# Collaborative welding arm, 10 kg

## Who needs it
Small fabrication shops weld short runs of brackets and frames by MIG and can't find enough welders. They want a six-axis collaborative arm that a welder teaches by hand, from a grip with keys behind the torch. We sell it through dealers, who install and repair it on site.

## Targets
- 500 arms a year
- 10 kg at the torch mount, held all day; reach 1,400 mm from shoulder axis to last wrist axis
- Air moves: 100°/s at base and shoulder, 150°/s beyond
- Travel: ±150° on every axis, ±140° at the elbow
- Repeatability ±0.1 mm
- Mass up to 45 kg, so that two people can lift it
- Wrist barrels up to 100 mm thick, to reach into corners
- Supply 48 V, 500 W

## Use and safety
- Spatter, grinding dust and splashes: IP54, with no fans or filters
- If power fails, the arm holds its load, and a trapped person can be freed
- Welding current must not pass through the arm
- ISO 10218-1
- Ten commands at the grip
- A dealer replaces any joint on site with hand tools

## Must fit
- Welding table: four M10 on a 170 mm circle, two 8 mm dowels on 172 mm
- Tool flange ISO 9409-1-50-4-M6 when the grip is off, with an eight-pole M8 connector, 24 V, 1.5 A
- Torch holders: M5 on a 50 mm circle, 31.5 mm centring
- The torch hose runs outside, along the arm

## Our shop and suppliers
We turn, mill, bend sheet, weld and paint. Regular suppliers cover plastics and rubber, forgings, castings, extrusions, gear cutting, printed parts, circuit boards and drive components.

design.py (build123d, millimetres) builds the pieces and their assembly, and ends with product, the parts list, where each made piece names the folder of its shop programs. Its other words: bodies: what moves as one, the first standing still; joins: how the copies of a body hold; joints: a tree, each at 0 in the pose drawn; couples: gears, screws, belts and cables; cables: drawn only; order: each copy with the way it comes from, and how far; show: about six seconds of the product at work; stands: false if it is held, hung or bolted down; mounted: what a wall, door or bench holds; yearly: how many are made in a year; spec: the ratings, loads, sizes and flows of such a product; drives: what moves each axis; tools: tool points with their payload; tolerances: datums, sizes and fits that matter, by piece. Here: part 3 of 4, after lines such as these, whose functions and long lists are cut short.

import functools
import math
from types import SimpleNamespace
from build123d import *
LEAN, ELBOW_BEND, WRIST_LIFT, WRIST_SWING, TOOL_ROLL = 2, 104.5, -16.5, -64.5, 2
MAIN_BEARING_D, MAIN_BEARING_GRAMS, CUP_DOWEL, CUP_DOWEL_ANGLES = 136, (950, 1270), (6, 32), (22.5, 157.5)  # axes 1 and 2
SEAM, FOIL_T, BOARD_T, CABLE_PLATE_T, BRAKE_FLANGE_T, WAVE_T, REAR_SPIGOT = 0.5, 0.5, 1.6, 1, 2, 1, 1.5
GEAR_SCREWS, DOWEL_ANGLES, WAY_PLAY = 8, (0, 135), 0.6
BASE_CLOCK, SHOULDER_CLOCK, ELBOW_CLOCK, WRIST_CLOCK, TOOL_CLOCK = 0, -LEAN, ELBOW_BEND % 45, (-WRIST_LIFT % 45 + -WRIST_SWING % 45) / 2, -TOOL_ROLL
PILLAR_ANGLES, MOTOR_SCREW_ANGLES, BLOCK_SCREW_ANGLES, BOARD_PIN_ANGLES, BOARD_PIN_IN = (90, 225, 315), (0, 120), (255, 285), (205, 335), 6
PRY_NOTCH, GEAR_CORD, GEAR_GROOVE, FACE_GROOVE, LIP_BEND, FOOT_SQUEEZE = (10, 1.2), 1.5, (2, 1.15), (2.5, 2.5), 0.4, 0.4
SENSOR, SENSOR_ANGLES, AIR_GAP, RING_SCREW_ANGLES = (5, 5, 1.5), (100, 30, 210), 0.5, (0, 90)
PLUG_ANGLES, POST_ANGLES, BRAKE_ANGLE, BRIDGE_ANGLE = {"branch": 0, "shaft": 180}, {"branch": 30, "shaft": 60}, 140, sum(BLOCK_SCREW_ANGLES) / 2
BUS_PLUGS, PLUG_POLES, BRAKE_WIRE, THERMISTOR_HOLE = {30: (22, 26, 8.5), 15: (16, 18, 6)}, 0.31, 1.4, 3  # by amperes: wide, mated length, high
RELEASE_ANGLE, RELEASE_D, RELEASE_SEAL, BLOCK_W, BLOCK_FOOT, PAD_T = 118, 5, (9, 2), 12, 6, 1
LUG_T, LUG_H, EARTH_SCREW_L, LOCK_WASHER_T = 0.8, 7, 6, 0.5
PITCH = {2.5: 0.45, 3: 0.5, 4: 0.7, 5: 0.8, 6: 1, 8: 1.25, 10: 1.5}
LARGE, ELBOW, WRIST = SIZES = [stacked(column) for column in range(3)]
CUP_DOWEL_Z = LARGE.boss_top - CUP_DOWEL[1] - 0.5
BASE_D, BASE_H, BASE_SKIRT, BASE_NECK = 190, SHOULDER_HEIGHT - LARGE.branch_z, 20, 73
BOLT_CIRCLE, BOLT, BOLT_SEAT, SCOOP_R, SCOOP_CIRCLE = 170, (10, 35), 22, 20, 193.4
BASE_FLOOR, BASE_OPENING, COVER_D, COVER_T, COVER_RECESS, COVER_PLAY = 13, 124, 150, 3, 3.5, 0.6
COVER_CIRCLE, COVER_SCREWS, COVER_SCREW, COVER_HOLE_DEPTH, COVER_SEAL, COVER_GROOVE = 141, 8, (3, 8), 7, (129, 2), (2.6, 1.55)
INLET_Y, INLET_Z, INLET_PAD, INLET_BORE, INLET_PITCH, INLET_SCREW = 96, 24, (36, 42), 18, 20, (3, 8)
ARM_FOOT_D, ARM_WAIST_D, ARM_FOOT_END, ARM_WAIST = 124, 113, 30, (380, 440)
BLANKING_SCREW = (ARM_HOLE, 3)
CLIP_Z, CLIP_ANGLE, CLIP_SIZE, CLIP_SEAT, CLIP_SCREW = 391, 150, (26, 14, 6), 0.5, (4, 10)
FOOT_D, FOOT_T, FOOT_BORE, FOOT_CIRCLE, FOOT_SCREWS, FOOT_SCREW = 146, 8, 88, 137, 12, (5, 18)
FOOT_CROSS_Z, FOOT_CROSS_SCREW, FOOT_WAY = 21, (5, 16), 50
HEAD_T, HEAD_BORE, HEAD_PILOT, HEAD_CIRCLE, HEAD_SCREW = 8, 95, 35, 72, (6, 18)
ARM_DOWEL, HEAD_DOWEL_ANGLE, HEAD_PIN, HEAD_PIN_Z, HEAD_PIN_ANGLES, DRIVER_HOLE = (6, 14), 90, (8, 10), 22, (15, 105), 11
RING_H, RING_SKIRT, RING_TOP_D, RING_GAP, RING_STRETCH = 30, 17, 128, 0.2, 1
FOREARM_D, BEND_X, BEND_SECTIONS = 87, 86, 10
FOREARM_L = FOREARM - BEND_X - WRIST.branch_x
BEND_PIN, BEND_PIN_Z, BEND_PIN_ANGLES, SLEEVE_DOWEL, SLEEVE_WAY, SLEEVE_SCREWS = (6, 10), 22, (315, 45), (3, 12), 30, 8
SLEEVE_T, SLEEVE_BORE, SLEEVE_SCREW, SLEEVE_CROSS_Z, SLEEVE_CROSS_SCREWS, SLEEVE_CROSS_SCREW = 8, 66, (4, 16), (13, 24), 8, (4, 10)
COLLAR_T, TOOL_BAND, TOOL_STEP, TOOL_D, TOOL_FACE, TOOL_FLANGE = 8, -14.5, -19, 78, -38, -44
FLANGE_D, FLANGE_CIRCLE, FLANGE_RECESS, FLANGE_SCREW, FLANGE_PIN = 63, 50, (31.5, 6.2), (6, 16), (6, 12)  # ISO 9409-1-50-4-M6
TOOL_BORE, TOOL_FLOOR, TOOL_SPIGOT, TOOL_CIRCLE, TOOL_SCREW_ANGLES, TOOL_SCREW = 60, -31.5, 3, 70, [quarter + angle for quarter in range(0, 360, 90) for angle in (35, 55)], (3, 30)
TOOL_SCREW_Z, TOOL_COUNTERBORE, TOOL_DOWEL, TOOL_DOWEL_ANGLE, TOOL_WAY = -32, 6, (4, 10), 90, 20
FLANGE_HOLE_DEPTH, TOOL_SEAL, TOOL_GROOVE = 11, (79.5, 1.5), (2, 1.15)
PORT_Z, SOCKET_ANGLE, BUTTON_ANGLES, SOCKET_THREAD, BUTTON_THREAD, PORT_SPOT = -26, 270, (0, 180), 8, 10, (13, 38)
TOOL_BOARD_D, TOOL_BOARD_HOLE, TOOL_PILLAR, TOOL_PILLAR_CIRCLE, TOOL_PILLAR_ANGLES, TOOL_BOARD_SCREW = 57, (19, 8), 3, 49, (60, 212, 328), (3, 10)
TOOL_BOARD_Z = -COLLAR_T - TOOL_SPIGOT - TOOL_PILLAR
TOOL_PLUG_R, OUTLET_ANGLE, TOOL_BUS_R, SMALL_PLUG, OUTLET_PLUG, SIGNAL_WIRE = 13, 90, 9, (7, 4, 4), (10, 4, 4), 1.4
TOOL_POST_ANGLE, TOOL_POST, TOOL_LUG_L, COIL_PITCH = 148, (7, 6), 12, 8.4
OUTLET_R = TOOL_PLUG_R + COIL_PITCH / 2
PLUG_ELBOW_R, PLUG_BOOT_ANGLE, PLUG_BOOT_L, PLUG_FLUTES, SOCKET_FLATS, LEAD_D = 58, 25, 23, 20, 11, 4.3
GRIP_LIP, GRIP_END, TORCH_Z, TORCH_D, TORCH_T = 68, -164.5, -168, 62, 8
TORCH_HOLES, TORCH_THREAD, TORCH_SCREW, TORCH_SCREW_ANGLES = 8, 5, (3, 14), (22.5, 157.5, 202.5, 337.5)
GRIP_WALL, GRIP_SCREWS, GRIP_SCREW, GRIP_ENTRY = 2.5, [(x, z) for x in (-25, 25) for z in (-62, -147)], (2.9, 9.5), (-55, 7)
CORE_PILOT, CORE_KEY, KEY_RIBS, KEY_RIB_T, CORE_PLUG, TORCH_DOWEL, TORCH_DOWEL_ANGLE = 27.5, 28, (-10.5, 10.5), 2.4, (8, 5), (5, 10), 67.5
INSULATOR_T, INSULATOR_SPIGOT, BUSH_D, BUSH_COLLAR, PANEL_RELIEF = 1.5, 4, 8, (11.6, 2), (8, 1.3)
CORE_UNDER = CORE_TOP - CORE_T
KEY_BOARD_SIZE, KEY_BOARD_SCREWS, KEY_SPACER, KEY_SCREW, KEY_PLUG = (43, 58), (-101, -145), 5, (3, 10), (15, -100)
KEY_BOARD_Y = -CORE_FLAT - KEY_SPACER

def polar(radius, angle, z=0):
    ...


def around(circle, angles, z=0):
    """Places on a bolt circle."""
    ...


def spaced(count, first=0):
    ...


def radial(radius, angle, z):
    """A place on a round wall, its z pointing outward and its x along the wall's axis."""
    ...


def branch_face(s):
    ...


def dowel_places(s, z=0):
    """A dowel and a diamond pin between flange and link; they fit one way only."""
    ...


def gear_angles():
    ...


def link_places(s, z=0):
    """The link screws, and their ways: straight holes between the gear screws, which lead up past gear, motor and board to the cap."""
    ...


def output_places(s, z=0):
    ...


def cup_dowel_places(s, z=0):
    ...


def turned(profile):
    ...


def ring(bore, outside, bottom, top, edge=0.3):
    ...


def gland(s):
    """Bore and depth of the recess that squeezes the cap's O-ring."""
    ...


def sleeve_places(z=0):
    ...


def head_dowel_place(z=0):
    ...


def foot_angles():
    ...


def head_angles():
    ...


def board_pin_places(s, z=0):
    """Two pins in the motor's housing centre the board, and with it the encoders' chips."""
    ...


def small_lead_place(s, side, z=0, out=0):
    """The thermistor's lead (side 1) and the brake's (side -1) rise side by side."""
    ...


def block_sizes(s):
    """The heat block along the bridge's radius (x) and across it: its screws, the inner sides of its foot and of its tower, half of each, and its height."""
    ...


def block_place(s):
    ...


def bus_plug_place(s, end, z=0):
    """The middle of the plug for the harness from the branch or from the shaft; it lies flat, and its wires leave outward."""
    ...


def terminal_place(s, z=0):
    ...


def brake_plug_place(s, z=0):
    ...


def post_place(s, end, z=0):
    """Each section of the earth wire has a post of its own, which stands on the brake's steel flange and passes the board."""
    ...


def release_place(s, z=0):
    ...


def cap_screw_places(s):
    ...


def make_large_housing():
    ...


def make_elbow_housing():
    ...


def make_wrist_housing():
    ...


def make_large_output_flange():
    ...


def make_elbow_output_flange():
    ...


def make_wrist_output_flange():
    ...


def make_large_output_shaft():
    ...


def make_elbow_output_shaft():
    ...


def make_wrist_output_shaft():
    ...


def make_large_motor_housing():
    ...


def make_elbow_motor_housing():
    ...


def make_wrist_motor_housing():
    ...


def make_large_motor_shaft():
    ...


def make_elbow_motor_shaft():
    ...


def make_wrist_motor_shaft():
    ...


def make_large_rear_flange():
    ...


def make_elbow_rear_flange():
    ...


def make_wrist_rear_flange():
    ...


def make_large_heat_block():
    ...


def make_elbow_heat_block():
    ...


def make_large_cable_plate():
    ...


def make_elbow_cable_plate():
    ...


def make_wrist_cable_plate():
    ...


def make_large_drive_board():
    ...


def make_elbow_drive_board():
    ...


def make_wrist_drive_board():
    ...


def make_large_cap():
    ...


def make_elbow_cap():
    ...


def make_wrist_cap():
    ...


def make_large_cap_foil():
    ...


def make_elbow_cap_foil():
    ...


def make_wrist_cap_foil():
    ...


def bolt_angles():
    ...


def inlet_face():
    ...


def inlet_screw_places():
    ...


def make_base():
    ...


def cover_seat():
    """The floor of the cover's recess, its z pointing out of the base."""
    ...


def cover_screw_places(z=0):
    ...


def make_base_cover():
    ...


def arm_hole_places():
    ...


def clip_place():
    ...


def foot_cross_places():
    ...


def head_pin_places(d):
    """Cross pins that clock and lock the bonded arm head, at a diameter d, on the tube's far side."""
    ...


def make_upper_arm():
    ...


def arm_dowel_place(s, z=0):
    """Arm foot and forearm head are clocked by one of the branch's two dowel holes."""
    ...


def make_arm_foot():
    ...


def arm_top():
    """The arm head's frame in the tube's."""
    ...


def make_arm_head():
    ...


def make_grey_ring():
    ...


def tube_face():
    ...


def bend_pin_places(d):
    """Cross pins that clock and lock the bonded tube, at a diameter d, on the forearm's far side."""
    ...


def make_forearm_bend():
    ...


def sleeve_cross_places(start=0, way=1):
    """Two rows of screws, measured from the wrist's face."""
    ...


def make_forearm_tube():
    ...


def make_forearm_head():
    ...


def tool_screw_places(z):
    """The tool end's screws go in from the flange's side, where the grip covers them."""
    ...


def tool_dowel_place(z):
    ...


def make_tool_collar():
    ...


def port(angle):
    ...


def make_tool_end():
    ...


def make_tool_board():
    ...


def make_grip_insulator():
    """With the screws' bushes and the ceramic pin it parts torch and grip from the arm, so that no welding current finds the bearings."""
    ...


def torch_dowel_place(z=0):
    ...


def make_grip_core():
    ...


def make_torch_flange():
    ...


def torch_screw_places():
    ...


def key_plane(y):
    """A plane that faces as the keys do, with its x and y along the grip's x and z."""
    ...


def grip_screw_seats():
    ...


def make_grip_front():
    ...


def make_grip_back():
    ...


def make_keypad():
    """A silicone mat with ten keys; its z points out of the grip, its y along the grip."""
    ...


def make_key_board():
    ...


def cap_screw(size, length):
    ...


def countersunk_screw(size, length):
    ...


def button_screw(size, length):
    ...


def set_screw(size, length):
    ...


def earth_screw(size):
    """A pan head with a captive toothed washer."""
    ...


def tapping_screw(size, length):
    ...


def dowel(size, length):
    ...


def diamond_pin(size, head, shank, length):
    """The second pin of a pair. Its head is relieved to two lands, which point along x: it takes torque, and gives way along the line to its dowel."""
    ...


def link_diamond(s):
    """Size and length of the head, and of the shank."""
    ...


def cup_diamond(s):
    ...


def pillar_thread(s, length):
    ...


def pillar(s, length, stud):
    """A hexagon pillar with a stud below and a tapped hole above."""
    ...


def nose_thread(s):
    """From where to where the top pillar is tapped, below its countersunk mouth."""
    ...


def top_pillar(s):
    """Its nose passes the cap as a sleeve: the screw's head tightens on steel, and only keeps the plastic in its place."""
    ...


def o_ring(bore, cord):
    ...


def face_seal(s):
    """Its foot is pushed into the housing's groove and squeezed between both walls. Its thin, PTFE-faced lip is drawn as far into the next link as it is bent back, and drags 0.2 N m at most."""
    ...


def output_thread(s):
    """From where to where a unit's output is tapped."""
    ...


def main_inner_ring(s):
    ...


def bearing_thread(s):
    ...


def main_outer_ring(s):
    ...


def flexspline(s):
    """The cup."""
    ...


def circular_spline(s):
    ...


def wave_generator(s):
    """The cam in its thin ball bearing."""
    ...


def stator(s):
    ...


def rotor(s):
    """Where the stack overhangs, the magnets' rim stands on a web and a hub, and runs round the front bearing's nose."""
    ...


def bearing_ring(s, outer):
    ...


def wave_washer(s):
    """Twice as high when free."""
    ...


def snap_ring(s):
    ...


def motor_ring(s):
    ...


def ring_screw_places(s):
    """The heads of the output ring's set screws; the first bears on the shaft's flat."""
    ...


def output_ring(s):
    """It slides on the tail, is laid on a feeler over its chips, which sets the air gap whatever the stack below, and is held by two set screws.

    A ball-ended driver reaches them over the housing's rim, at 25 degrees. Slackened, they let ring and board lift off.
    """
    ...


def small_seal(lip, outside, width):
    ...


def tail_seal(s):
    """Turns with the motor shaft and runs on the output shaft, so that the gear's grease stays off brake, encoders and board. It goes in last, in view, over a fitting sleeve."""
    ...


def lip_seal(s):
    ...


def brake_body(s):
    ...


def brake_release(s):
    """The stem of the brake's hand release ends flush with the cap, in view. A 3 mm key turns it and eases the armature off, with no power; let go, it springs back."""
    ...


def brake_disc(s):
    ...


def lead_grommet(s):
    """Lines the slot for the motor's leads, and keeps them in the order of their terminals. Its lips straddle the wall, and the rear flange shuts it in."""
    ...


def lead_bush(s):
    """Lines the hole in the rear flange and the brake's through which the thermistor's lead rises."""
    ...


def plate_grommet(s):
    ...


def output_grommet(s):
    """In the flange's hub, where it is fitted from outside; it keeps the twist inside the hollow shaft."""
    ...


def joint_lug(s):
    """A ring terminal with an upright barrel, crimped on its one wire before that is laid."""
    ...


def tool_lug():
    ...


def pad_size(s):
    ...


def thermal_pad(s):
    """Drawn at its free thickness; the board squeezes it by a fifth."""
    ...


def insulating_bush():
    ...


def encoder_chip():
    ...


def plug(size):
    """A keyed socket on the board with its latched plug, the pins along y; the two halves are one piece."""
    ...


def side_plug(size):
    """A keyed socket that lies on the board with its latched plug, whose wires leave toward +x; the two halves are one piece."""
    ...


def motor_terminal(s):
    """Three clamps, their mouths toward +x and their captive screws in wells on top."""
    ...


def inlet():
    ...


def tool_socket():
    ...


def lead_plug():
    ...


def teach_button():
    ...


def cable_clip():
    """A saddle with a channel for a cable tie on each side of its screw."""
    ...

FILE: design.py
def grommet():
    """The strain relief that is moulded on the grip's lead; the two shells clamp its neck."""
    neck = GRIP_ENTRY[1]
    return turned([(LEAD_D, 30.5), (neck + 1.6, 30.5), (neck + 1.6, 32), (neck, 32), (neck, 39.4), (neck + 1.6, 39.4), (neck + 1.6, 41), (LEAD_D + 1.6, 46), (LEAD_D, 46)])


def axis(name, s, number, house, out, fixed, driven, clock, angle):
    return SimpleNamespace(name=name, s=s, number=number, house=house, out=out, flange=out * Rot(0, 0, clock), fixed=fixed, driven=driven, angle=angle, way=Plane(house).z_dir)


TABLE = Pos(0, 0, BOLT[1] - BOLT_SEAT)  # the welding table's face; the bolts reach down into it
OUT1 = TABLE * Pos(0, 0, BASE_H)
HOUSE1 = OUT1 * Rot(0, 0, 180)
OUT2 = HOUSE1 * branch_face(LARGE)
HOUSE2 = OUT2 * Rot(0, 0, 180 - LEAN)
ARM = HOUSE2 * branch_face(LARGE)
ARM_TOP = ARM * arm_top()
HOUSE3 = ARM_TOP * branch_face(ELBOW).inverse()
OUT3 = HOUSE3 * Rot(0, 0, 180 - ELBOW_BEND)
FORE = OUT3 * tube_face()
FORE_END = FORE * Pos(0, 0, FOREARM_L) * Rot(0, 180, 0)
HOUSE4 = FORE_END * branch_face(WRIST).inverse()
OUT4 = HOUSE4 * Rot(0, 0, 180 + WRIST_LIFT)
HOUSE5 = OUT4 * branch_face(WRIST).inverse()
OUT5 = HOUSE5 * Rot(0, 0, 180 + WRIST_SWING)
HOUSE6 = OUT5 * branch_face(WRIST).inverse()
TOOL = HOUSE6 * Rot(0, 0, TOOL_ROLL - 90)
TOOL_BOARD = TOOL * Pos(0, 0, TOOL_BOARD_Z) * Rot(0, 180, 0)
KEY_BOARD = TOOL * key_plane(KEY_BOARD_Y).location
AXES = [axis("base", LARGE, 1, HOUSE1, OUT1, "shoulder link", "foot", BASE_CLOCK, 0), axis("shoulder", LARGE, 2, HOUSE2, OUT2, "upper arm", "shoulder link", SHOULDER_CLOCK, -LEAN),
        axis("elbow", ELBOW, 1, HOUSE3, OUT3, "upper arm", "forearm", ELBOW_CLOCK, -ELBOW_BEND), axis("wrist 1", WRIST, 1, HOUSE4, OUT4, "forearm", "first wrist link", WRIST_CLOCK, WRIST_LIFT),
        axis("wrist 2", WRIST, 2, HOUSE5, OUT5, "first wrist link", "second wrist link", WRIST_CLOCK, WRIST_SWING), axis("wrist 3", WRIST, 3, HOUSE6, TOOL, "second wrist link", "tool", TOOL_CLOCK, TOOL_ROLL)]


def housed(s, piece, places=(Pos(),)):
    """Copies of a piece in each housing of that size."""
    return [a.house * place * piece for a in AXES if a.s is s for place in places]


def driven(s, piece, places=(Pos(),)):
    """Copies of a piece on each output of that size."""
    return [a.flange * place * piece for a in AXES if a.s is s for place in places]


def heights(*zs):
    return [Pos(0, 0, z) for z in zs]


def output_screw_places(s):
    """A gear set's screws go in through its cup, a unit's through the flange."""
    return output_places(s, s.boss_top) if s.own_bearing else [place * Rot(180, 0, 0) for place in output_places(s, -s.head_seat)]


def post_places(s, z):
    return [post_place(s, end, z) for end in POST_ANGLES]


def block_screw_places(s):
    return [block_place(s) * place for place in block_sizes(s).screws]


def bus_plug_places(s, *ends):
    return [bus_plug_place(s, end, s.board_top) for end in ends]


def chip_places(s):
    """The motor's encoder is read from under the board. The output's is read from on top by two opposite chips, whose mean cancels a sideways shift of the shaft."""
    return [Rot(0, 0, angle) * (Pos(s.output_ring / 2 - 2.5, 0, s.board_top) if k else Pos(s.ring / 2 - 2.5, 0, s.board_z - SENSOR[2])) for k, angle in enumerate(SENSOR_ANGLES)]


def pillar_places(s, *zs):
    return [place for z in zs for place in around(s.pillar_circle, PILLAR_ANGLES, z)]


def under_tool(radius, angle, z):
    """A place whose z points toward the torch, and its x outward."""
    return Rot(0, 0, angle) * Pos(radius, 0, z) * Rot(180, 0, 0)


def tool_plug_place(angle):
    return under_tool(OUTLET_R if angle == OUTLET_ANGLE else TOOL_PLUG_R, angle, TOOL_BOARD_Z - BOARD_T)


def tool_bus_place():
    """The harness's plug lies under the socket, its wires toward the middle."""
    return under_tool(TOOL_BUS_R + BUS_PLUGS[WRIST.shaft_amps][1] / 2, SOCKET_ANGLE, TOOL_BOARD_Z - BOARD_T) * Rot(0, 0, 180)


def tool_post_place(z=0):
    """The earth's post stands on bare metal of the collar, beside the board."""
    return under_tool(TOOL_PILLAR_CIRCLE / 2, TOOL_POST_ANGLE, -COLLAR_T - TOOL_SPIGOT - z)


def tool_board_screw_places():
    return [under_tool(TOOL_PILLAR_CIRCLE / 2, angle, TOOL_BOARD_Z - BOARD_T) for angle in TOOL_PILLAR_ANGLES]


if __name__ == "__main__":
    assembly = Compound(children=[
        TABLE * make_base(),  # Base-1
        TABLE * cover_seat() * Pos(0, 0, -COVER_GROOVE[1] / 2) * o_ring(*COVER_SEAL),  # Base O-ring-1
        TABLE * cover_seat() * make_base_cover(),  # Base cover-1
        *[TABLE * cover_seat() * place * countersunk_screw(*COVER_SCREW) for place in cover_screw_places(COVER_T)],  # Base cover screw
        *[TABLE * place * cap_screw(*BOLT) for place in around(BOLT_CIRCLE, bolt_angles(), BOLT_SEAT)],  # Base bolt
        TABLE * inlet_face() * inlet(),  # Inlet-1
        *[TABLE * place * Pos(0, 0, 2.5) * cap_screw(*INLET_SCREW) for place in inlet_screw_places()],  # Inlet screw
        *housed(LARGE, make_large_housing()),  # Large housing
        *housed(LARGE, face_seal(LARGE)),  # Large face seal
        *driven(LARGE, make_large_output_flange()),  # Large output flange
        *driven(LARGE, dowel(*LARGE.dowel), dowel_places(LARGE, -LARGE.dowel_in)[:1]),  # Large dowel
        *driven(LARGE, Rot(180, 0, 0) * diamond_pin(*link_diamond(LARGE)), dowel_places(LARGE)[1:]),  # Large diamond pin
        *driven(LARGE, cap_screw(*LARGE.link_screw), link_places(LARGE, LARGE.flange_t)),  # Large link screw
        *driven(LARGE, output_grommet(LARGE)),  # Large output grommet
        *driven(LARGE, main_inner_ring(LARGE)),  # Large main bearing inner ring
        *housed(LARGE, main_outer_ring(LARGE)),  # Large main bearing outer ring
        *driven(LARGE, flexspline(LARGE)),  # Large flexspline
        *housed(LARGE, circular_spline(LARGE)),  # Large circular spline
        *housed(LARGE, wave_generator(LARGE)),  # Large wave generator
        *driven(LARGE, make_large_output_shaft()),  # Large output shaft
        *driven(LARGE, cap_screw(*LARGE.output_screw), output_screw_places(LARGE)),  # Large output screw
        *driven(LARGE, dowel(*CUP_DOWEL), cup_dowel_places(LARGE, CUP_DOWEL_Z)[:1]),  # Large cup dowel
        *driven(LARGE, diamond_pin(*cup_diamond(LARGE)), cup_dowel_places(LARGE, LARGE.flange_t)[1:]),  # Large cup diamond pin
        *housed(LARGE, make_large_motor_housing()),  # Large motor housing
        *housed(LARGE, cap_screw(*LARGE.gear_screw), around(LARGE.gear_circle, gear_angles(), LARGE.gear_face + LARGE.can_flange_t)),  # Large gear screw
        *housed(LARGE, o_ring(LARGE.gear_seal, GEAR_CORD), heights(LARGE.gear_face + GEAR_GROOVE[1] / 2)),  # Large gear O-ring
        *housed(LARGE, lip_seal(LARGE), heights(LARGE.seal_z)),  # Large shaft seal
        *housed(LARGE, stator(LARGE)),  # Large stator
        *housed(LARGE, rotor(LARGE)),  # Large rotor
        *housed(LARGE, make_large_motor_shaft()),  # Large motor shaft
        *housed(LARGE, bearing_ring(LARGE, False), heights(LARGE.front_z, LARGE.rear_z)),  # Large bearing inner ring
        *housed(LARGE, bearing_ring(LARGE, True), heights(LARGE.front_z, LARGE.rear_z)),  # Large bearing outer ring
        *housed(LARGE, snap_ring(LARGE), heights(LARGE.brake_z)),  # Large snap ring
        *housed(LARGE, tail_seal(LARGE), heights(LARGE.tail_seal_z)),  # Large tail seal
        *housed(LARGE, wave_washer(LARGE), heights(LARGE.washer_z)),  # Large wave washer
        *housed(LARGE, make_large_rear_flange()),  # Large rear flange
        *housed(LARGE, brake_body(LARGE)),  # Large brake body
        *housed(LARGE, brake_disc(LARGE)),  # Large brake disc
        *housed(LARGE, brake_release(LARGE), [release_place(LARGE)]),  # Large brake release
        *housed(LARGE, lead_grommet(LARGE)),  # Large lead grommet
        *housed(LARGE, lead_bush(LARGE), [small_lead_place(LARGE, 1)]),  # Large lead bush
        *housed(LARGE, cap_screw(LARGE.small_screw, LARGE.motor_screw_l), around(LARGE.pillar_circle, MOTOR_SCREW_ANGLES, LARGE.pillar_z)),  # Large motor screw
        *housed(LARGE, pillar(LARGE, LARGE.post, LARGE.stud[0]), post_places(LARGE, LARGE.pillar_z)),  # Large earth post
        *housed(LARGE, joint_lug(LARGE), post_places(LARGE, LARGE.lug_z)),  # Large earth lug
        *housed(LARGE, earth_screw(LARGE.small_screw), post_places(LARGE, LARGE.lug_z + LUG_T)),  # Large earth screw
        *housed(LARGE, make_large_heat_block(), [block_place(LARGE)]),  # Large heat block
        *housed(LARGE, cap_screw(LARGE.small_screw, LARGE.block_screw_l), block_screw_places(LARGE)),  # Large block screw
        *housed(LARGE, thermal_pad(LARGE), [block_place(LARGE)]),  # Large thermal pad
        *housed(LARGE, motor_ring(LARGE)),  # Large motor encoder ring
        *driven(LARGE, output_ring(LARGE)),  # Large output encoder ring
        *driven(LARGE, set_screw(*LARGE.ring_screw), ring_screw_places(LARGE)),  # Large ring screw
        *housed(LARGE, dowel(*LARGE.board_pin), board_pin_places(LARGE, LARGE.can_top - BOARD_PIN_IN)),  # Large board pin
        *housed(LARGE, pillar(LARGE, LARGE.long_pillar, LARGE.stud[0]), pillar_places(LARGE, LARGE.pillar_z)),  # Large long pillar
        *housed(LARGE, make_large_drive_board(), heights(LARGE.board_z)),  # Large drive board
        *housed(LARGE, encoder_chip(), chip_places(LARGE)),  # Large encoder chip
        *housed(LARGE, side_plug(LARGE.plugs["branch"]), bus_plug_places(LARGE, "branch", "shaft")),  # Large bus plug
        *housed(LARGE, motor_terminal(LARGE), [terminal_place(LARGE, LARGE.board_top)]),  # Large motor terminal
        *housed(LARGE, plug(SMALL_PLUG), [brake_plug_place(LARGE, LARGE.board_top)]),  # Large brake plug
        *housed(LARGE, pillar(LARGE, LARGE.pillar, LARGE.stud[1]), pillar_places(LARGE, LARGE.board_top)),  # Large short pillar
        *housed(LARGE, make_large_cable_plate(), heights(LARGE.cable_plate_z)),  # Large cable plate
        *housed(LARGE, plate_grommet(LARGE), heights(LARGE.cable_plate_z)),  # Large plate grommet
        *housed(LARGE, top_pillar(LARGE), pillar_places(LARGE, LARGE.cable_plate_z + CABLE_PLATE_T)),  # Large top pillar
        *housed(LARGE, o_ring(LARGE.bore, LARGE.cord), heights(LARGE.rim - gland(LARGE)[1] / 2)),  # Large cap O-ring
        *housed(LARGE, make_large_cap()),  # Large cap
        *housed(LARGE, small_seal(RELEASE_D, *RELEASE_SEAL), [release_place(LARGE, LARGE.length - FOIL_T - RELEASE_SEAL[1])]),  # Large release seal
        *housed(LARGE, countersunk_screw(LARGE.small_screw, LARGE.cap_screw_l), cap_screw_places(LARGE)),  # Large cap screw
        *housed(LARGE, make_large_cap_foil(), heights(LARGE.length - FOIL_T)),  # Large cap foil
        *housed(ELBOW, make_elbow_housing()),  # Elbow housing
        *housed(ELBOW, face_seal(ELBOW)),  # Elbow face seal
        *driven(ELBOW, make_elbow_output_flange()),  # Elbow output flange
        *driven(ELBOW, dowel(*ELBOW.dowel), dowel_places(ELBOW, -ELBOW.dowel_in)[:1]),  # Elbow dowel
        *driven(ELBOW, Rot(180, 0, 0) * diamond_pin(*link_diamond(ELBOW)), dowel_places(ELBOW)[1:]),  # Elbow diamond pin
        *driven(ELBOW, cap_screw(*ELBOW.link_screw), link_places(ELBOW, ELBOW.flange_t)),  # Elbow link screw
        *driven(ELBOW, output_grommet(ELBOW)),  # Elbow output grommet
        *driven(ELBOW, main_inner_ring(ELBOW)),  # Elbow main bearing inner ring
        *housed(ELBOW, main_outer_ring(ELBOW)),  # Elbow main bearing outer ring
        *driven(ELBOW, flexspline(ELBOW)),  # Elbow flexspline
        *housed(ELBOW, circular_spline(ELBOW)),  # Elbow circular spline
        *housed(ELBOW, wave_generator(ELBOW)),  # Elbow wave generator
        *driven(ELBOW, make_elbow_output_shaft()),  # Elbow output shaft
        *driven(ELBOW, cap_screw(*ELBOW.output_screw), output_screw_places(ELBOW)),  # Elbow output screw
        *housed(ELBOW, make_elbow_motor_housing()),  # Elbow motor housing
        *housed(ELBOW, cap_screw(*ELBOW.gear_screw), around(ELBOW.gear_circle, gear_angles(), ELBOW.gear_face + ELBOW.can_flange_t)),  # Elbow gear screw
        *housed(ELBOW, o_ring(ELBOW.gear_seal, GEAR_CORD), heights(ELBOW.gear_face + GEAR_GROOVE[1] / 2)),  # Elbow gear O-ring
        *housed(ELBOW, lip_seal(ELBOW), heights(ELBOW.seal_z)),  # Elbow shaft seal
        *housed(ELBOW, stator(ELBOW)),  # Elbow stator
        *housed(ELBOW, rotor(ELBOW)),  # Elbow rotor
        *housed(ELBOW, make_elbow_motor_shaft()),  # Elbow motor shaft
        *housed(ELBOW, bearing_ring(ELBOW, False), heights(ELBOW.front_z, ELBOW.rear_z)),  # Elbow bearing inner ring
        *housed(ELBOW, bearing_ring(ELBOW, True), heights(ELBOW.front_z, ELBOW.rear_z)),  # Elbow bearing outer ring
        *housed(ELBOW, snap_ring(ELBOW), heights(ELBOW.brake_z)),  # Elbow snap ring
        *housed(ELBOW, tail_seal(ELBOW), heights(ELBOW.tail_seal_z)),  # Elbow tail seal
        *housed(ELBOW, wave_washer(ELBOW), heights(ELBOW.washer_z)),  # Elbow wave washer
        *housed(ELBOW, make_elbow_rear_flange()),  # Elbow rear flange
        *housed(ELBOW, brake_body(ELBOW)),  # Elbow brake body
        *housed(ELBOW, brake_disc(ELBOW)),  # Elbow brake disc
        *housed(ELBOW, brake_release(ELBOW), [release_place(ELBOW)]),  # Elbow brake release
        *housed(ELBOW, lead_grommet(ELBOW)),  # Elbow lead grommet
        *housed(ELBOW, lead_bush(ELBOW), [small_lead_place(ELBOW, 1)]),  # Elbow lead bush
        *housed(ELBOW, cap_screw(ELBOW.small_screw, ELBOW.motor_screw_l), around(ELBOW.pillar_circle, MOTOR_SCREW_ANGLES, ELBOW.pillar_z)),  # Elbow motor screw
        *housed(ELBOW, pillar(ELBOW, ELBOW.post, ELBOW.stud[0]), post_places(ELBOW, ELBOW.pillar_z)),  # Elbow earth post
        *housed(ELBOW, joint_lug(ELBOW), post_places(ELBOW, ELBOW.lug_z)),  # Elbow earth lug
        *housed(ELBOW, earth_screw(ELBOW.small_screw), post_places(ELBOW, ELBOW.lug_z + LUG_T)),  # Elbow earth screw
        *housed(ELBOW, make_elbow_heat_block(), [block_place(ELBOW)]),  # Elbow heat block
        *housed(ELBOW, cap_screw(ELBOW.small_screw, ELBOW.block_screw_l), block_screw_places(ELBOW)),  # Elbow block screw
        *housed(ELBOW, thermal_pad(ELBOW), [block_place(ELBOW)]),  # Elbow thermal pad
        *housed(ELBOW, motor_ring(ELBOW)),  # Elbow motor encoder ring
        *driven(ELBOW, output_ring(ELBOW)),  # Elbow output encoder ring
        *driven(ELBOW, set_screw(*ELBOW.ring_screw), ring_screw_places(ELBOW)),  # Elbow ring screw
        *housed(ELBOW, dowel(*ELBOW.board_pin), board_pin_places(ELBOW, ELBOW.can_top - BOARD_PIN_IN)),  # Elbow board pin
        *housed(ELBOW, pillar(ELBOW, ELBOW.long_pillar, ELBOW.stud[0]), pillar_places(ELBOW, ELBOW.pillar_z)),  # Elbow long pillar
        *housed(ELBOW, make_elbow_drive_board(), heights(ELBOW.board_z)),  # Elbow drive board
        *housed(ELBOW, encoder_chip(), chip_places(ELBOW)),  # Elbow encoder chip
        *housed(ELBOW, side_plug(ELBOW.plugs["branch"]), bus_plug_places(ELBOW, "branch")),  # Elbow bus plug
        *housed(ELBOW, side_plug(ELBOW.plugs["shaft"]), bus_plug_places(ELBOW, "shaft")),  # Elbow fused plug
        *housed(ELBOW, motor_terminal(ELBOW), [terminal_place(ELBOW, ELBOW.board_top)]),  # Elbow motor terminal
        *housed(ELBOW, plug(SMALL_PLUG), [brake_plug_place(ELBOW, ELBOW.board_top)]),  # Elbow brake plug
        *housed(ELBOW, pillar(ELBOW, ELBOW.pillar, ELBOW.stud[1]), pillar_places(ELBOW, ELBOW.board_top)),  # Elbow short pillar
        *housed(ELBOW, make_elbow_cable_plate(), heights(ELBOW.cable_plate_z)),  # Elbow cable plate
        *housed(ELBOW, plate_grommet(ELBOW), heights(ELBOW.cable_plate_z)),  # Elbow plate grommet
        *housed(ELBOW, top_pillar(ELBOW), pillar_places(ELBOW, ELBOW.cable_plate_z + CABLE_PLATE_T)),  # Elbow top pillar
        *housed(ELBOW, o_ring(ELBOW.bore, ELBOW.cord), heights(ELBOW.rim - gland(ELBOW)[1] / 2)),  # Elbow cap O-ring
        *housed(ELBOW, make_elbow_cap()),  # Elbow cap
        *housed(ELBOW, small_seal(RELEASE_D, *RELEASE_SEAL), [release_place(ELBOW, ELBOW.length - FOIL_T - RELEASE_SEAL[1])]),  # Elbow release seal
        *housed(ELBOW, countersunk_screw(ELBOW.small_screw, ELBOW.cap_screw_l), cap_screw_places(ELBOW)),  # Elbow cap screw
        *housed(ELBOW, make_elbow_cap_foil(), heights(ELBOW.length - FOIL_T)),  # Elbow cap foil
        *housed(WRIST, make_wrist_housing()),  # Wrist housing
        *housed(WRIST, face_seal(WRIST)),  # Wrist face seal
        *driven(WRIST, make_wrist_output_flange()),  # Wrist output flange
        *driven(WRIST, dowel(*WRIST.dowel), dowel_places(WRIST, -WRIST.dowel_in)[:1]),  # Wrist dowel
        *driven(WRIST, Rot(180, 0, 0) * diamond_pin(*link_diamond(WRIST)), dowel_places(WRIST)[1:]),  # Wrist diamond pin
        *driven(WRIST, cap_screw(*WRIST.link_screw), link_places(WRIST, WRIST.flange_t)),  # Wrist link screw
        *driven(WRIST, output_grommet(WRIST)),  # Wrist output grommet
        *driven(WRIST, main_inner_ring(WRIST)),  # Wrist main bearing inner ring
        *housed(WRIST, main_outer_ring(WRIST)),  # Wrist main bearing outer ring
        *driven(WRIST, flexspline(WRIST)),  # Wrist flexspline
        *housed(WRIST, circular_spline(WRIST)),  # Wrist circular spline
        *housed(WRIST, wave_generator(WRIST)),  # Wrist wave generator
        *driven(WRIST, make_wrist_output_shaft()),  # Wrist output shaft
        *driven(WRIST, cap_screw(*WRIST.output_screw), output_screw_places(WRIST)),  # Wrist output screw
        *housed(WRIST, make_wrist_motor_housing()),  # Wrist motor housing
        *housed(WRIST, cap_screw(*WRIST.gear_screw), around(WRIST.gear_circle, gear_angles(), WRIST.gear_face + WRIST.can_flange_t)),  # Wrist gear screw
        *housed(WRIST, o_ring(WRIST.gear_seal, GEAR_CORD), heights(WRIST.gear_face + GEAR_GROOVE[1] / 2)),  # Wrist gear O-ring
        *housed(WRIST, lip_seal(WRIST), heights(WRIST.seal_z)),  # Wrist shaft seal
        *housed(WRIST, stator(WRIST)),  # Wrist stator
        *housed(WRIST, rotor(WRIST)),  # Wrist rotor
        *housed(WRIST, make_wrist_motor_shaft()),  # Wrist motor shaft
        *housed(WRIST, bearing_ring(WRIST, False), heights(WRIST.front_z, WRIST.rear_z)),  # Wrist bearing inner ring
        *housed(WRIST, bearing_ring(WRIST, True), heights(WRIST.front_z, WRIST.rear_z)),  # Wrist bearing outer ring
        *housed(WRIST, snap_ring(WRIST), heights(WRIST.brake_z)),  # Wrist snap ring
        *housed(WRIST, tail_seal(WRIST), heights(WRIST.tail_seal_z)),  # Wrist tail seal
        *housed(WRIST, wave_washer(WRIST), heights(WRIST.washer_z)),  # Wrist wave washer
        *housed(WRIST, make_wrist_rear_flange()),  # Wrist rear flange
        *housed(WRIST, brake_body(WRIST)),  # Wrist brake body
        *housed(WRIST, brake_disc(WRIST)),  # Wrist brake disc
        *housed(WRIST, brake_release(WRIST), [release_place(WRIST)]),  # Wrist brake release
        *housed(WRIST, lead_grommet(WRIST)),  # Wrist lead grommet
        *housed(WRIST, lead_bush(WRIST), [small_lead_place(WRIST, 1)]),  # Wrist lead bush
        *housed(WRIST, cap_screw(WRIST.small_screw, WRIST.motor_screw_l), around(WRIST.pillar_circle, MOTOR_SCREW_ANGLES, WRIST.pillar_z)),  # Wrist motor screw
        *housed(WRIST, pillar(WRIST, WRIST.post, WRIST.stud[0]), post_places(WRIST, WRIST.pillar_z)),  # Wrist earth post
        *housed(WRIST, joint_lug(WRIST), post_places(WRIST, WRIST.lug_z)),  # Wrist earth lug
        *housed(WRIST, earth_screw(WRIST.small_screw), post_places(WRIST, WRIST.lug_z + LUG_T)),  # Wrist earth screw
        *housed(WRIST, motor_ring(WRIST)),  # Wrist motor encoder ring
        *driven(WRIST, output_ring(WRIST)),  # Wrist output encoder ring
        *driven(WRIST, set_screw(*WRIST.ring_screw), ring_screw_places(WRIST)),  # Wrist ring screw
        *housed(WRIST, dowel(*WRIST.board_pin), board_pin_places(WRIST, WRIST.can_top - BOARD_PIN_IN)),  # Wrist board pin
        *housed(WRIST, pillar(WRIST, WRIST.long_pillar, WRIST.stud[0]), pillar_places(WRIST, WRIST.pillar_z)),  # Wrist long pillar
        *housed(WRIST, make_wrist_drive_board(), heights(WRIST.board_z)),  # Wrist drive board
        *housed(WRIST, encoder_chip(), chip_places(WRIST)),  # Wrist encoder chip
        *housed(WRIST, side_plug(WRIST.plugs["branch"]), bus_plug_places(WRIST, "branch", "shaft")),  # Wrist bus plug
        *housed(WRIST, motor_terminal(WRIST), [terminal_place(WRIST, WRIST.board_top)]),  # Wrist motor terminal
        *housed(WRIST, plug(SMALL_PLUG), [brake_plug_place(WRIST, WRIST.board_top)]),  # Wrist brake plug
        *housed(WRIST, pillar(WRIST, WRIST.pillar, WRIST.stud[1]), pillar_places(WRIST, WRIST.board_top)),  # Wrist short pillar
        *housed(WRIST, make_wrist_cable_plate(), heights(WRIST.cable_plate_z)),  # Wrist cable plate
        *housed(WRIST, plate_grommet(WRIST), heights(WRIST.cable_plate_z)),  # Wrist plate grommet
        *housed(WRIST, top_pillar(WRIST), pillar_places(WRIST, WRIST.cable_plate_z + CABLE_PLATE_T)),  # Wrist top pillar
        *housed(WRIST, o_ring(WRIST.bore, WRIST.cord), heights(WRIST.rim - gland(WRIST)[1] / 2)),  # Wrist cap O-ring
        *housed(WRIST, make_wrist_cap()),  # Wrist cap
        *housed(WRIST, small_seal(RELEASE_D, *RELEASE_SEAL), [release_place(WRIST, WRIST.length - FOIL_T - RELEASE_SEAL[1])]),  # Wrist release seal
        *housed(WRIST, countersunk_screw(WRIST.small_screw, WRIST.cap_screw_l), cap_screw_places(WRIST)),  # Wrist cap screw
        *housed(WRIST, make_wrist_cap_foil(), heights(WRIST.length - FOIL_T)),  # Wrist cap foil
        ARM * arm_dowel_place(LARGE, -LARGE.dowel_in) * dowel(*ARM_DOWEL),  # Arm dowel-1
        ARM * make_arm_foot(),  # Arm foot-1
        *[ARM * place * cap_screw(*FOOT_SCREW) for place in around(FOOT_CIRCLE, foot_angles(), FOOT_T)],  # Foot screw
        ARM * make_upper_arm(),  # Upper arm-1
        *[ARM * place * countersunk_screw(*FOOT_CROSS_SCREW) for place in foot_cross_places()],  # Upper arm screw
        *[ARM * place * Pos(0, 0, -0.3) * set_screw(*BLANKING_SCREW) for place in arm_hole_places()],  # Blanking screw
        ARM * Pos(0, 0, RING_GAP) * make_grey_ring(),  # Grey ring-1
        ARM * clip_place() * cable_clip(),  # Cable clip-1
        ARM * clip_place() * Pos(0, 0, CLIP_SIZE[2]) * countersunk_screw(*CLIP_SCREW),  # Clip screw-1
        ARM_TOP * head_dowel_place(-ARM_DOWEL[1] / 2) * dowel(*ARM_DOWEL),  # Arm dowel-2
        ARM_TOP * make_arm_head(),  # Arm head-1
        *[ARM * place * Rot(180, 0, 0) * dowel(*HEAD_PIN) for place in head_pin_places(ARM_WAIST_D + 1)],  # Arm head pin
        *[ARM_TOP * place * cap_screw(*HEAD_SCREW) for place in around(HEAD_CIRCLE, head_angles(), HEAD_T)],  # Arm head screw
        OUT3 * make_forearm_bend(),  # Forearm bend-1
        FORE * make_forearm_tube(),  # Forearm tube-1
        *[FORE * place * Rot(180, 0, 0) * dowel(*BEND_PIN) for place in bend_pin_places(FOREARM_D - 0.4)],  # Forearm pin
        FORE_END * arm_dowel_place(WRIST, -WRIST.dowel_in) * dowel(*SLEEVE_DOWEL),  # Forearm dowel-1
        FORE_END * make_forearm_head(),  # Forearm head-1
        *[FORE_END * place * cap_screw(*SLEEVE_SCREW) for place in sleeve_places(SLEEVE_T)],  # Forearm head screw
        *[FORE_END * place * countersunk_screw(*SLEEVE_CROSS_SCREW) for place in sleeve_cross_places()],  # Forearm screw
        TOOL * make_tool_collar(),  # Tool collar-1
        TOOL * Pos(0, 0, -COLLAR_T - TOOL_GROOVE[1] / 2) * o_ring(*TOOL_SEAL),  # Tool O-ring-1
        TOOL * make_tool_end(),  # Tool end-1

        *[TOOL * place * cap_screw(*TOOL_SCREW) for place in tool_screw_places(TOOL_SCREW_Z)],  # Tool end screw
        TOOL * tool_dowel_place(-COLLAR_T - TOOL_DOWEL[1] / 2) * dowel(*TOOL_DOWEL),  # Tool dowel-1
        TOOL_BOARD * make_tool_board(),  # Tool board-1
        *[TOOL * place * ring(3.2, 6, 0, TOOL_PILLAR, 0.1) for place in around(TOOL_PILLAR_CIRCLE, TOOL_PILLAR_ANGLES, TOOL_BOARD_Z)],  # Tool board spacer
        *[TOOL * place * button_screw(*TOOL_BOARD_SCREW) for place in tool_board_screw_places()],  # Tool board screw
        TOOL * tool_post_place() * pillar(WRIST, *TOOL_POST),  # Tool earth post-1
        TOOL * tool_post_place(TOOL_POST[0]) * tool_lug(),  # Tool earth lug-1
        TOOL * tool_post_place(TOOL_POST[0] + LUG_T) * earth_screw(WRIST.small_screw),  # Tool earth screw-1
        TOOL * tool_bus_place() * side_plug(WRIST.plugs["shaft"]),  # Tool bus plug-1
        TOOL * tool_plug_place(OUTLET_ANGLE) * plug(OUTLET_PLUG),  # Outlet plug-1
        *[TOOL * tool_plug_place(angle) * plug(SMALL_PLUG) for angle in BUTTON_ANGLES],  # Signal plug
        TOOL * port(SOCKET_ANGLE) * tool_socket(),  # Tool socket-1
        *[TOOL * port(angle) * teach_button() for angle in BUTTON_ANGLES],  # Teach button
        TOOL * port(SOCKET_ANGLE) * lead_plug(),  # Lead plug-1
        TOOL * Pos(polar(FLANGE_CIRCLE / 2, SOCKET_ANGLE, CORE_UNDER - 0.5)) * dowel(*FLANGE_PIN),  # Flange pin-1
        TOOL * make_grip_insulator(),  # Grip insulator-1
        TOOL * make_grip_core(),  # Grip core-1
        *[TOOL * place * insulating_bush() for place in around(FLANGE_CIRCLE, spaced(4, 45), CORE_UNDER - BUSH_COLLAR[1])],  # Insulating bush
        *[TOOL * place * Rot(180, 0, 0) * cap_screw(*FLANGE_SCREW) for place in around(FLANGE_CIRCLE, spaced(4, 45), CORE_UNDER - BUSH_COLLAR[1])],  # Flange screw
        *[TOOL * place * Rot(180, 0, 0) * set_screw(*CORE_PLUG) for place in around(FLANGE_CIRCLE, spaced(4, 45), TORCH_Z + TORCH_T + 0.3)],  # Core blanking screw
        TOOL * torch_dowel_place(0.5 - TORCH_DOWEL[1] / 2) * dowel(*TORCH_DOWEL),  # Torch dowel-1
        TOOL * make_torch_flange(),  # Torch flange-1
        *[TOOL * place * countersunk_screw(*TORCH_SCREW) for place in torch_screw_places()],  # Torch flange screw
        KEY_BOARD * make_key_board(),  # Key board-1
        *[KEY_BOARD * Pos(0, z) * ring(3.2, 6, -KEY_SPACER, 0, 0.1) for z in KEY_BOARD_SCREWS],  # Key board spacer
        *[KEY_BOARD * Pos(0, z, BOARD_T) * button_screw(*KEY_SCREW) for z in KEY_BOARD_SCREWS],  # Key board screw
        KEY_BOARD * Pos(*KEY_PLUG) * Rot(180, 0, 0) * plug(SMALL_PLUG),  # Signal plug
        KEY_BOARD * Pos(0, 0, BOARD_T) * make_keypad(),  # Keypad-1
        TOOL * make_grip_front(),  # Grip front-1
        TOOL * make_grip_back(),  # Grip back-1
        TOOL * radial(0, 0, GRIP_ENTRY[0]) * grommet(),  # Grommet-1
        *[TOOL * place * tapping_screw(*GRIP_SCREW) for place in grip_screw_seats()],  # Grip screw
    ])


# ================================================================ product
WHITE, SILVER, CAST, WROUGHT = "white paint", "anodised aluminium", "aluminium A356", "aluminium 6061-T6"


def xyz(v):
    return [round(c, 5) for c in Vector(v)]


def spot(frame, x=0, y=0, z=0):
    return xyz((frame * Pos(x, y, z)).position)


def heading(frame, x=0, y=0, z=1):
    return xyz((frame * Pos(x, y, z)).position - frame.position)


def named(piece, count):
    return [f"{piece}-{k + 1}" for k in range(count)]


def copies(a, piece, count=1):
    """The copies of a joint's piece that belong to axis a."""
    return [f"{a.s.name} {piece}-{(a.number - 1) * count + k + 1}" for k in range(count)]


def one(a, piece):
    return copies(a, piece)[0]


def made(name, material, finish):
    return {name: {"folder": name.lower().replace(" ", "_"), "material": material, "finish": finish}}


def bought(name, finish, material, grams, *threads):
    return {"bought": name, "finish": finish, "material": material, "grams": grams, **({"threads": list(threads)} if threads else {})}


def thread(male, d, start, end, pitch=None, place=Pos()):
    return {"male": male, "d": d, "pitch": pitch or PITCH[d], "from": spot(place, z=start), "to": spot(place, z=end)}


def screw(standard, size):
    return {"bought": f"{standard} M{size[0]}x{size[1]}"}


def pin(size):
    return {"bought": "ISO2338 %gx%g" % size}


def diamond(size, head, shank, length):
    return bought(f"hardened diamond locating pin, head {size} x {head:g}, shank {shank} f7 x {length:g}", "steel", "steel", round(0.004 * size**2 * head + 0.006 * shank**2 * length, 1))


def bus_plug(amps):
    wide, long, high = BUS_PLUGS[amps]
    return bought(f"keyed latching plug and right-angle socket, 2 power and 4 signal poles, 60 V {amps} A, {wide} x {long} x {high} mated", "ivory plastic", "PA6", round(wide * long * high / 600))


def hexagon(s, length, stud):
    size = s.small_screw
    return bought(f"hexagon pillar M{size} x {length} with stud {stud}", "zinc steel", "steel", round(0.02 * size**2 * length, 1), thread(True, size, 0, -stud), thread(False, size, length, length - pillar_thread(s, length)))


def toothed_screw(size):
    return bought(f"earth screw M{size} x {EARTH_SCREW_L} with captive toothed washer", "zinc steel", "steel", round(size**2 / 12, 1), thread(True, size, 0, LOCK_WASHER_T - EARTH_SCREW_L))


def joint_pieces(s):
    gear = f"strain wave reducer size {s.gear_size}, {s.ratio}:1, cup type, " + ("component set" if s.own_bearing else "with crossed roller bearing")
    motor = f"frameless servo motor {s.stator} x {s.stack}, 48 V, {s.motor_nm} N m at {s.motor_amps} A, {s.peak_amps} A peak, with thermistor"
    bearing = f"ball bearing {s.bearing_name}-2RS, " + " x ".join(map(str, s.bearing))
    brake, size = f"spring-applied brake {s.brake}, 48 V, {s.brake_nm} N m, with hand release", s.small_screw
    bore, outside, width = s.bearing
    race = bore + 0.32 * (outside - bore)
    rings, gear_parts = ("main bearing inner ring", "main bearing outer ring"), ("flexspline", "circular spline", "wave generator")
    shares = zip(gear_parts, (0.15, 0.52, 0.33)) if s.own_bearing else zip(rings + gear_parts, (0.22, 0.2, 0.06, 0.41, 0.11))

    def steel_ring(inner, outer, high):
        return round(0.007 * math.pi / 4 * (outer**2 - inner**2) * high, 1)

    def rubber_ring(bore, cord):
        return {"bought": f"ORING {bore:g}x{cord:g}", "material": "rubber NBR"}

    shop = {"housing": (CAST, WHITE), "output flange": ("aluminium 7075-T6", "aluminium"), "output shaft": ("alloy steel 42CrMo4", "blackened steel"), "motor housing": (WROUGHT, "aluminium"), "motor shaft": ("alloy steel 42CrMo4", "steel"), "rear flange": (WROUGHT, "aluminium"),
            "drive board": ("FR4", "green"), "cable plate": ("aluminium 5052-H32", "aluminium"), "cap": ("PC-ABS V0", "white plastic"), "cap foil": ("PC", "black plastic")}
    stock = {
        "face seal": bought(f"axial lip seal for a {s.seal_circle} mm groove, PTFE-faced lip, 0.03 N/mm, greased", "black rubber", "rubber NBR", round(s.seal_circle / 70, 1)),
        "gear O-ring": rubber_ring(s.gear_seal, GEAR_CORD), "cap O-ring": rubber_ring(s.bore, s.cord),
        "dowel": pin(s.dowel), "diamond pin": diamond(*link_diamond(s)), "board pin": pin(s.board_pin), "link screw": screw("ISO4762", s.link_screw), "ring screw": screw("ISO4026", s.ring_screw),
        **{part: bought(gear, "steel", "steel", round(share * s.gear_grams)) for part, share in shares},
        "output screw": screw("ISO4762", s.output_screw), "gear screw": screw("ISO4762", s.gear_screw), "motor screw": screw("ISO4762", (size, s.motor_screw_l)), "cap screw": screw("ISO10642", (size, s.cap_screw_l)),
        "wave washer": bought(f"wave washer {outside - 3} x {outside - 0.2} for a {s.bearing_name}, {2 * WAVE_T} free, {outside} N at {WAVE_T}", "steel", "spring steel", steel_ring(outside - 3, outside, 0.3)),
        "shaft seal": bought("rotary shaft seal " + " x ".join(map(str, s.lip_seal)), "black rubber", "rubber NBR", s.lip_seal[2]),
        "stator": bought(motor, "copper", "steel", s.stator_grams), "rotor": bought(motor, "blackened steel", "steel", s.rotor_grams),
        "bearing inner ring": bought(bearing, "steel", "bearing steel 100Cr6", steel_ring(bore, race, width)), "bearing outer ring": bought(bearing, "steel", "bearing steel 100Cr6", steel_ring(race, outside, width)),
        "snap ring": {**bought(f"snap ring for a {bore} mm shaft, %g x %g x %g" % s.snap_ring, "blackened steel", "spring steel", steel_ring(*s.snap_ring)), "flexible": True},
        "tail seal": bought(f"rotary shaft seal {s.quill} x %g x %g" % s.tail_seal, "black rubber", "rubber FKM", round(s.quill / 15, 1)),
        "release seal": bought(f"rotary shaft seal {RELEASE_D} x %g x %g" % RELEASE_SEAL, "black rubber", "rubber NBR", 0.2),
        "brake body": bought(brake, "blackened steel", "steel", round(0.8 * s.brake_grams)), "brake disc": bought(brake, "steel", "steel", round(0.2 * s.brake_grams)), "brake release": bought(brake, "blackened steel", "steel", 4),
        "motor encoder ring": bought(f"magnetic encoder ring {s.ring} x {s.ring_seat}", "dark grey plastic", "steel", steel_ring(s.ring_seat, s.ring, s.ring_h)),
        "output encoder ring": bought(f"absolute magnetic encoder ring {s.output_ring} on a set screw hub, 19 bit", "dark grey plastic", "steel", steel_ring(s.tail, s.output_ring, s.output_ring_h),
                                      *(thread(False, s.ring_screw[0], s.output_ring / 2, s.tail / 2, place=radial(0, angle, s.output_ring_z + s.output_ring_h / 2)) for angle in RING_SCREW_ANGLES)),
        "encoder chip": bought("off-axis magnetic encoder sensor, 3.3 V", "black plastic", "plastic", 0.1),
        "bus plug": bus_plug(s.branch_amps),
        "motor terminal": bought(f"board terminal block, 3 poles at {s.terminal_mouths[0]}, {s.terminal_amps} A", "green plastic", "PA6", round(math.prod(s.terminal) / 500, 1)),
        "brake plug": bought("keyed plug and socket, 4 poles, 2 A", "ivory plastic", "PA6", 0.3),
        "earth lug": bought(f"crimp ring terminal M{size}, bent 90 degrees", "tin", "copper", round(0.4 * s.wire - 0.1, 1)), "earth screw": toothed_screw(size), "earth post": hexagon(s, s.post, s.stud[0]),
        "lead grommet": bought(f"slide-in grommet for an open {s.lead_slot} mm slot", "black rubber", "rubber NBR", round(s.lead_slot**2 / 220, 1)),
        "lead bush": bought(f"push-in cable bush for a {THERMISTOR_HOLE} mm hole, {REAR_SPIGOT + s.rear_flange_t + BRAKE_FLANGE_T} long", "black rubber", "rubber NBR", 0.05),
        "plate grommet": bought(f"slit grommet for four {s.shaft_wire} mm wires in a {s.quill_bore + 3:g} mm hole", "black rubber", "rubber NBR", round(s.quill_bore**2 / 220, 1)),
        "output grommet": bought(f"slit grommet for four {s.shaft_wire} mm wires in a {s.collar} mm bore", "black rubber", "rubber NBR", round(s.collar**2 / 200, 1)),
        "long pillar": hexagon(s, s.long_pillar, s.stud[0]), "short pillar": hexagon(s, s.pillar, s.stud[1]),
        "top pillar": bought(f"stepped hexagon pillar M{size} x {s.top_pillar} with stud {s.stud[1]} and countersunk nose {s.pillar_nose} x {s.nose_h:.1f}", "zinc steel", "steel", round(0.02 * size**2 * s.top_pillar, 1),
                             thread(True, size, 0, -s.stud[1]), thread(False, size, *nose_thread(s)))}
    if s.own_bearing:
        main = f"sealed crossed roller bearing {MAIN_BEARING_D} with mounting holes, rollers on {s.hub}, C0 42 kN, 690 N m tilting"
        stock |= {part: bought(main, "steel", "bearing steel 100Cr6", grams) for part, grams in zip(rings, MAIN_BEARING_GRAMS)} | {"cup dowel": pin(CUP_DOWEL), "cup diamond pin": diamond(*cup_diamond(s))}
        stock[rings[1]]["threads"] = [thread(False, s.gear_screw[0], *bearing_thread(s), place=place) for place in around(s.gear_circle, gear_angles())]
    else:
        stock[rings[0]]["threads"] = [thread(False, s.output_screw[0], *output_thread(s), place=place) for place in output_places(s)]
    if s.shaft_amps != s.branch_amps:
        stock["fused plug"] = bus_plug(s.shaft_amps)
    if s.block_screw_l:
        shop["heat block"] = (WROUGHT, "aluminium")
        stock |= {"block screw": screw("ISO4762", (size, s.block_screw_l)), "thermal pad": bought("self-adhesive insulating thermal gap pad %g x %g x %g, 5 W/mK" % pad_size(s), "grey rubber", "silicone", 0.5)}
    pieces = {f"{s.name} {name}": entry for name, entry in stock.items()}
    for name, (material, finish) in shop.items():
        pieces |= made(f"{s.name} {name}", material, finish)
    return pieces


PIECES = {
    **made("Base", CAST, WHITE), **made("Base cover", "aluminium 5052-H32", "aluminium"), **made("Arm foot", WROUGHT, "aluminium"), **made("Upper arm", WROUGHT, WHITE), **made("Arm head", WROUGHT, "aluminium"), **made("Grey ring", "TPU", "#8b8d90 plastic"),
    **made("Forearm bend", CAST, WHITE), **made("Forearm tube", WROUGHT, WHITE), **made("Forearm head", WROUGHT, "aluminium"),
    **made("Tool collar", WROUGHT, SILVER), **made("Tool end", WROUGHT, SILVER), **made("Tool board", "FR4", "green"), **made("Grip core", WROUGHT, "aluminium"), **made("Torch flange", WROUGHT, "#4a4a4c anodised"),
    **made("Key board", "FR4", "green"), **made("Keypad", "silicone", "#f4f4f4 plastic"), **made("Grip front", "PC-ABS V0", "black plastic"), **made("Grip back", "PC-ABS V0", "black plastic"),
    **made("Grip insulator", "phenolic laminate", "brown plastic"), **joint_pieces(LARGE), **joint_pieces(ELBOW), **joint_pieces(WRIST),
    "Base bolt": {**screw("ISO4762", BOLT), "finish": "stainless steel"}, "Inlet screw": screw("ISO4762", INLET_SCREW), "Foot screw": screw("ISO4762", FOOT_SCREW), "Upper arm screw": screw("ISO10642", FOOT_CROSS_SCREW),
    "Clip screw": screw("ISO10642", CLIP_SCREW), "Arm head screw": screw("ISO4762", HEAD_SCREW), "Forearm head screw": screw("ISO4762", SLEEVE_SCREW), "Forearm screw": screw("ISO10642", SLEEVE_CROSS_SCREW),
    "Tool end screw": screw("ISO4762", TOOL_SCREW), "Tool board screw": screw("ISO7380", TOOL_BOARD_SCREW), "Flange screw": screw("ISO4762", FLANGE_SCREW), "Torch flange screw": screw("ISO10642", TORCH_SCREW),
    "Key board screw": screw("ISO7380", KEY_SCREW), "Grip screw": {"bought": "TAPPING %gx%g" % GRIP_SCREW, "finish": "blackened steel"},
    "Arm dowel": pin(ARM_DOWEL), "Arm head pin": pin(HEAD_PIN), "Forearm pin": pin(BEND_PIN), "Forearm dowel": pin(SLEEVE_DOWEL), "Tool dowel": pin(TOOL_DOWEL), "Torch dowel": pin(TORCH_DOWEL),
    "Flange pin": bought("zirconia ceramic dowel pin %g x %g" % FLANGE_PIN, "white ceramic", "ceramic", 2), "Insulating bush": bought("glass-epoxy insulating bush with collar, for M6", "green plastic", "FR4", 0.5),
    "Core blanking screw": screw("ISO4026", CORE_PLUG), "Tool earth lug": bought("crimp ring terminal M3", "tin", "copper", 0.6),
    "Tool earth post": hexagon(WRIST, *TOOL_POST), "Tool earth screw": toothed_screw(WRIST.small_screw),
    "Base cover screw": screw("ISO10642", COVER_SCREW), "Blanking screw": {**screw("ISO4026", BLANKING_SCREW), "finish": "blackened steel"},
    "Tool O-ring": {"bought": "ORING %gx%g" % TOOL_SEAL, "material": "rubber NBR"}, "Base O-ring": {"bought": "ORING %gx%g" % COVER_SEAL, "material": "rubber NBR"},
    "Inlet": bought("round flange connector with gasket, 8 poles, 60 V 30 A, IP67", "nickel", "brass", 45),
    "Tool board spacer": bought(f"nylon spacer 6 x 3.2 x {TOOL_PILLAR}", "white plastic", "PA6", 0.1), "Key board spacer": bought(f"nylon spacer 6 x 3.2 x {KEY_SPACER}", "white plastic", "PA6", 0.1),
    "Tool bus plug": bus_plug(WRIST.shaft_amps), "Outlet plug": bought("keyed plug and socket, 8 poles, 2 A", "ivory plastic", "PA6", 0.5), "Signal plug": bought("keyed plug and socket, 4 poles, 2 A", "ivory plastic", "PA6", 0.3),
    "Tool socket": bought("sealed M8 panel connector, 8 poles, 30 V 1.5 A", "nickel", "brass", 8, thread(True, SOCKET_THREAD, 0, -12, 1), thread(True, SOCKET_THREAD, 6, 11, 1)),
    "Lead plug": bought("M8 angled plug, 8 poles, moulded on its lead", "black plastic", "TPU", 12, thread(False, SOCKET_THREAD, 6, 12, 1)),
    "Teach button": bought("sealed push button M10, 24 V 0.1 A", "stainless steel", "stainless steel 304", 6, thread(True, BUTTON_THREAD, 0, -12, 1)),
    "Cable clip": bought("screw-on cable tie mount 26 x 14", "black plastic", "PA6", 1.3),
    "Grommet": bought("strain relief grommet, moulded on the 4.3 mm lead", "black rubber", "rubber NBR", 1),
}

BODIES = {
    "foot": ["Base-1", "Base cover-1", "Base O-ring-1", *named("Base cover screw", COVER_SCREWS), "Inlet-1", *named("Base bolt", 4), *named("Inlet screw", 4)],
    "shoulder link": [],
    "upper arm": ["Arm foot-1", "Upper arm-1", "Grey ring-1", "Cable clip-1", "Clip screw-1", "Arm head-1", *named("Foot screw", FOOT_SCREWS), *named("Upper arm screw", FOOT_SCREWS), *named("Arm head screw", 8), *named("Blanking screw", 6),
                  *named("Arm dowel", 2), *named("Arm head pin", 2)],
    "forearm": ["Forearm bend-1", "Forearm tube-1", "Forearm head-1", "Forearm dowel-1", *named("Forearm pin", 2), *named("Forearm head screw", SLEEVE_SCREWS), *named("Forearm screw", SLEEVE_CROSS_SCREWS)],
    "first wrist link": [], "second wrist link": [],
    "tool": [copy for piece, count in {"Tool collar": 1, "Tool O-ring": 1, "Tool end": 1, "Tool end screw": len(TOOL_SCREW_ANGLES), "Tool board": 1, "Tool board spacer": 3, "Tool board screw": 3, "Tool bus plug": 1, "Signal plug": 3, "Tool socket": 1,
                                       "Outlet plug": 1, "Tool earth post": 1, "Tool earth lug": 1, "Tool earth screw": 1, "Tool dowel": 1, "Grip insulator": 1, "Insulating bush": 4, "Core blanking screw": 4, "Torch dowel": 1,
                                       "Teach button": 2, "Lead plug": 1, "Flange pin": 1, "Grip core": 1, "Flange screw": 4, "Torch flange": 1, "Torch flange screw": 4, "Key board": 1, "Key board spacer": 2, "Key board screw": 2,
                                       "Keypad": 1, "Grip front": 1, "Grip back": 1, "Grommet": 1, "Grip screw": 4}.items() for copy in named(piece, count)]}
# Gear, output and link screws are of class 12.9, on degreased faces, in castings of temper T6.
# Metal screws and pillars go in with threadlocker, those that pass the skin with sealant. The earth's posts and screws go in dry, on bare metal, and so do the caps' screws.
# The tubes' spigots are abraded, degreased and bonded with toughened epoxy; cross pins and cross screws clock them and hold them without the bond.
# Diamond pins are set in retaining compound, and a gauge holds their lands square to the line to the dowel while it cures.
JOINS = [["Arm foot-1", "Upper arm-1", "glue"], ["Arm head-1", "Upper arm-1", "glue"], ["Forearm bend-1", "Forearm tube-1", "glue"], ["Grey ring-1", "Arm foot-1", "press"],
         *([copy, "Upper arm-1", "press"] for copy in named("Arm head pin", 2)), *([copy, "Forearm tube-1", "press"] for copy in named("Forearm pin", 2)),
         ["Arm dowel-1", "Large housing-2", "press"], ["Arm dowel-2", "Elbow housing-1", "press"], ["Forearm dowel-1", "Wrist housing-1", "press"],
         ["Tool dowel-1", "Tool collar-1", "press"], ["Flange pin-1", "Grip core-1", "glue"], ["Torch dowel-1", "Grip core-1", "press"],
         *([copy, "Tool board-1", "solder"] for copy in ("Tool bus plug-1", "Outlet plug-1", *named("Signal plug", 2))), ["Signal plug-3", "Key board-1", "solder"]]
JOINTS, COUPLES, DRIVES = [], [], []


def count(s, piece):
    """How many of a piece one joint has."""
    return {"gear screw": GEAR_SCREWS, "link screw": GEAR_SCREWS, "output screw": s.output_screws, "bus plug": 1 + (s.shaft_amps == s.branch_amps), "encoder chip": len(SENSOR_ANGLES),
            **dict.fromkeys(("long pillar", "short pillar", "top pillar", "cap screw"), len(PILLAR_ANGLES)),
            **dict.fromkeys(("board pin", "bearing inner ring", "bearing outer ring", "motor screw", "block screw", "ring screw", "earth post", "earth lug", "earth screw"), 2)}.get(piece, 1)


def every(a, *pieces):
    """All copies on axis a of those of the pieces that its size has."""
    return [copy for piece in pieces if f"{a.s.name} {piece}" in PIECES for copy in copies(a, piece, count(a.s, piece))]
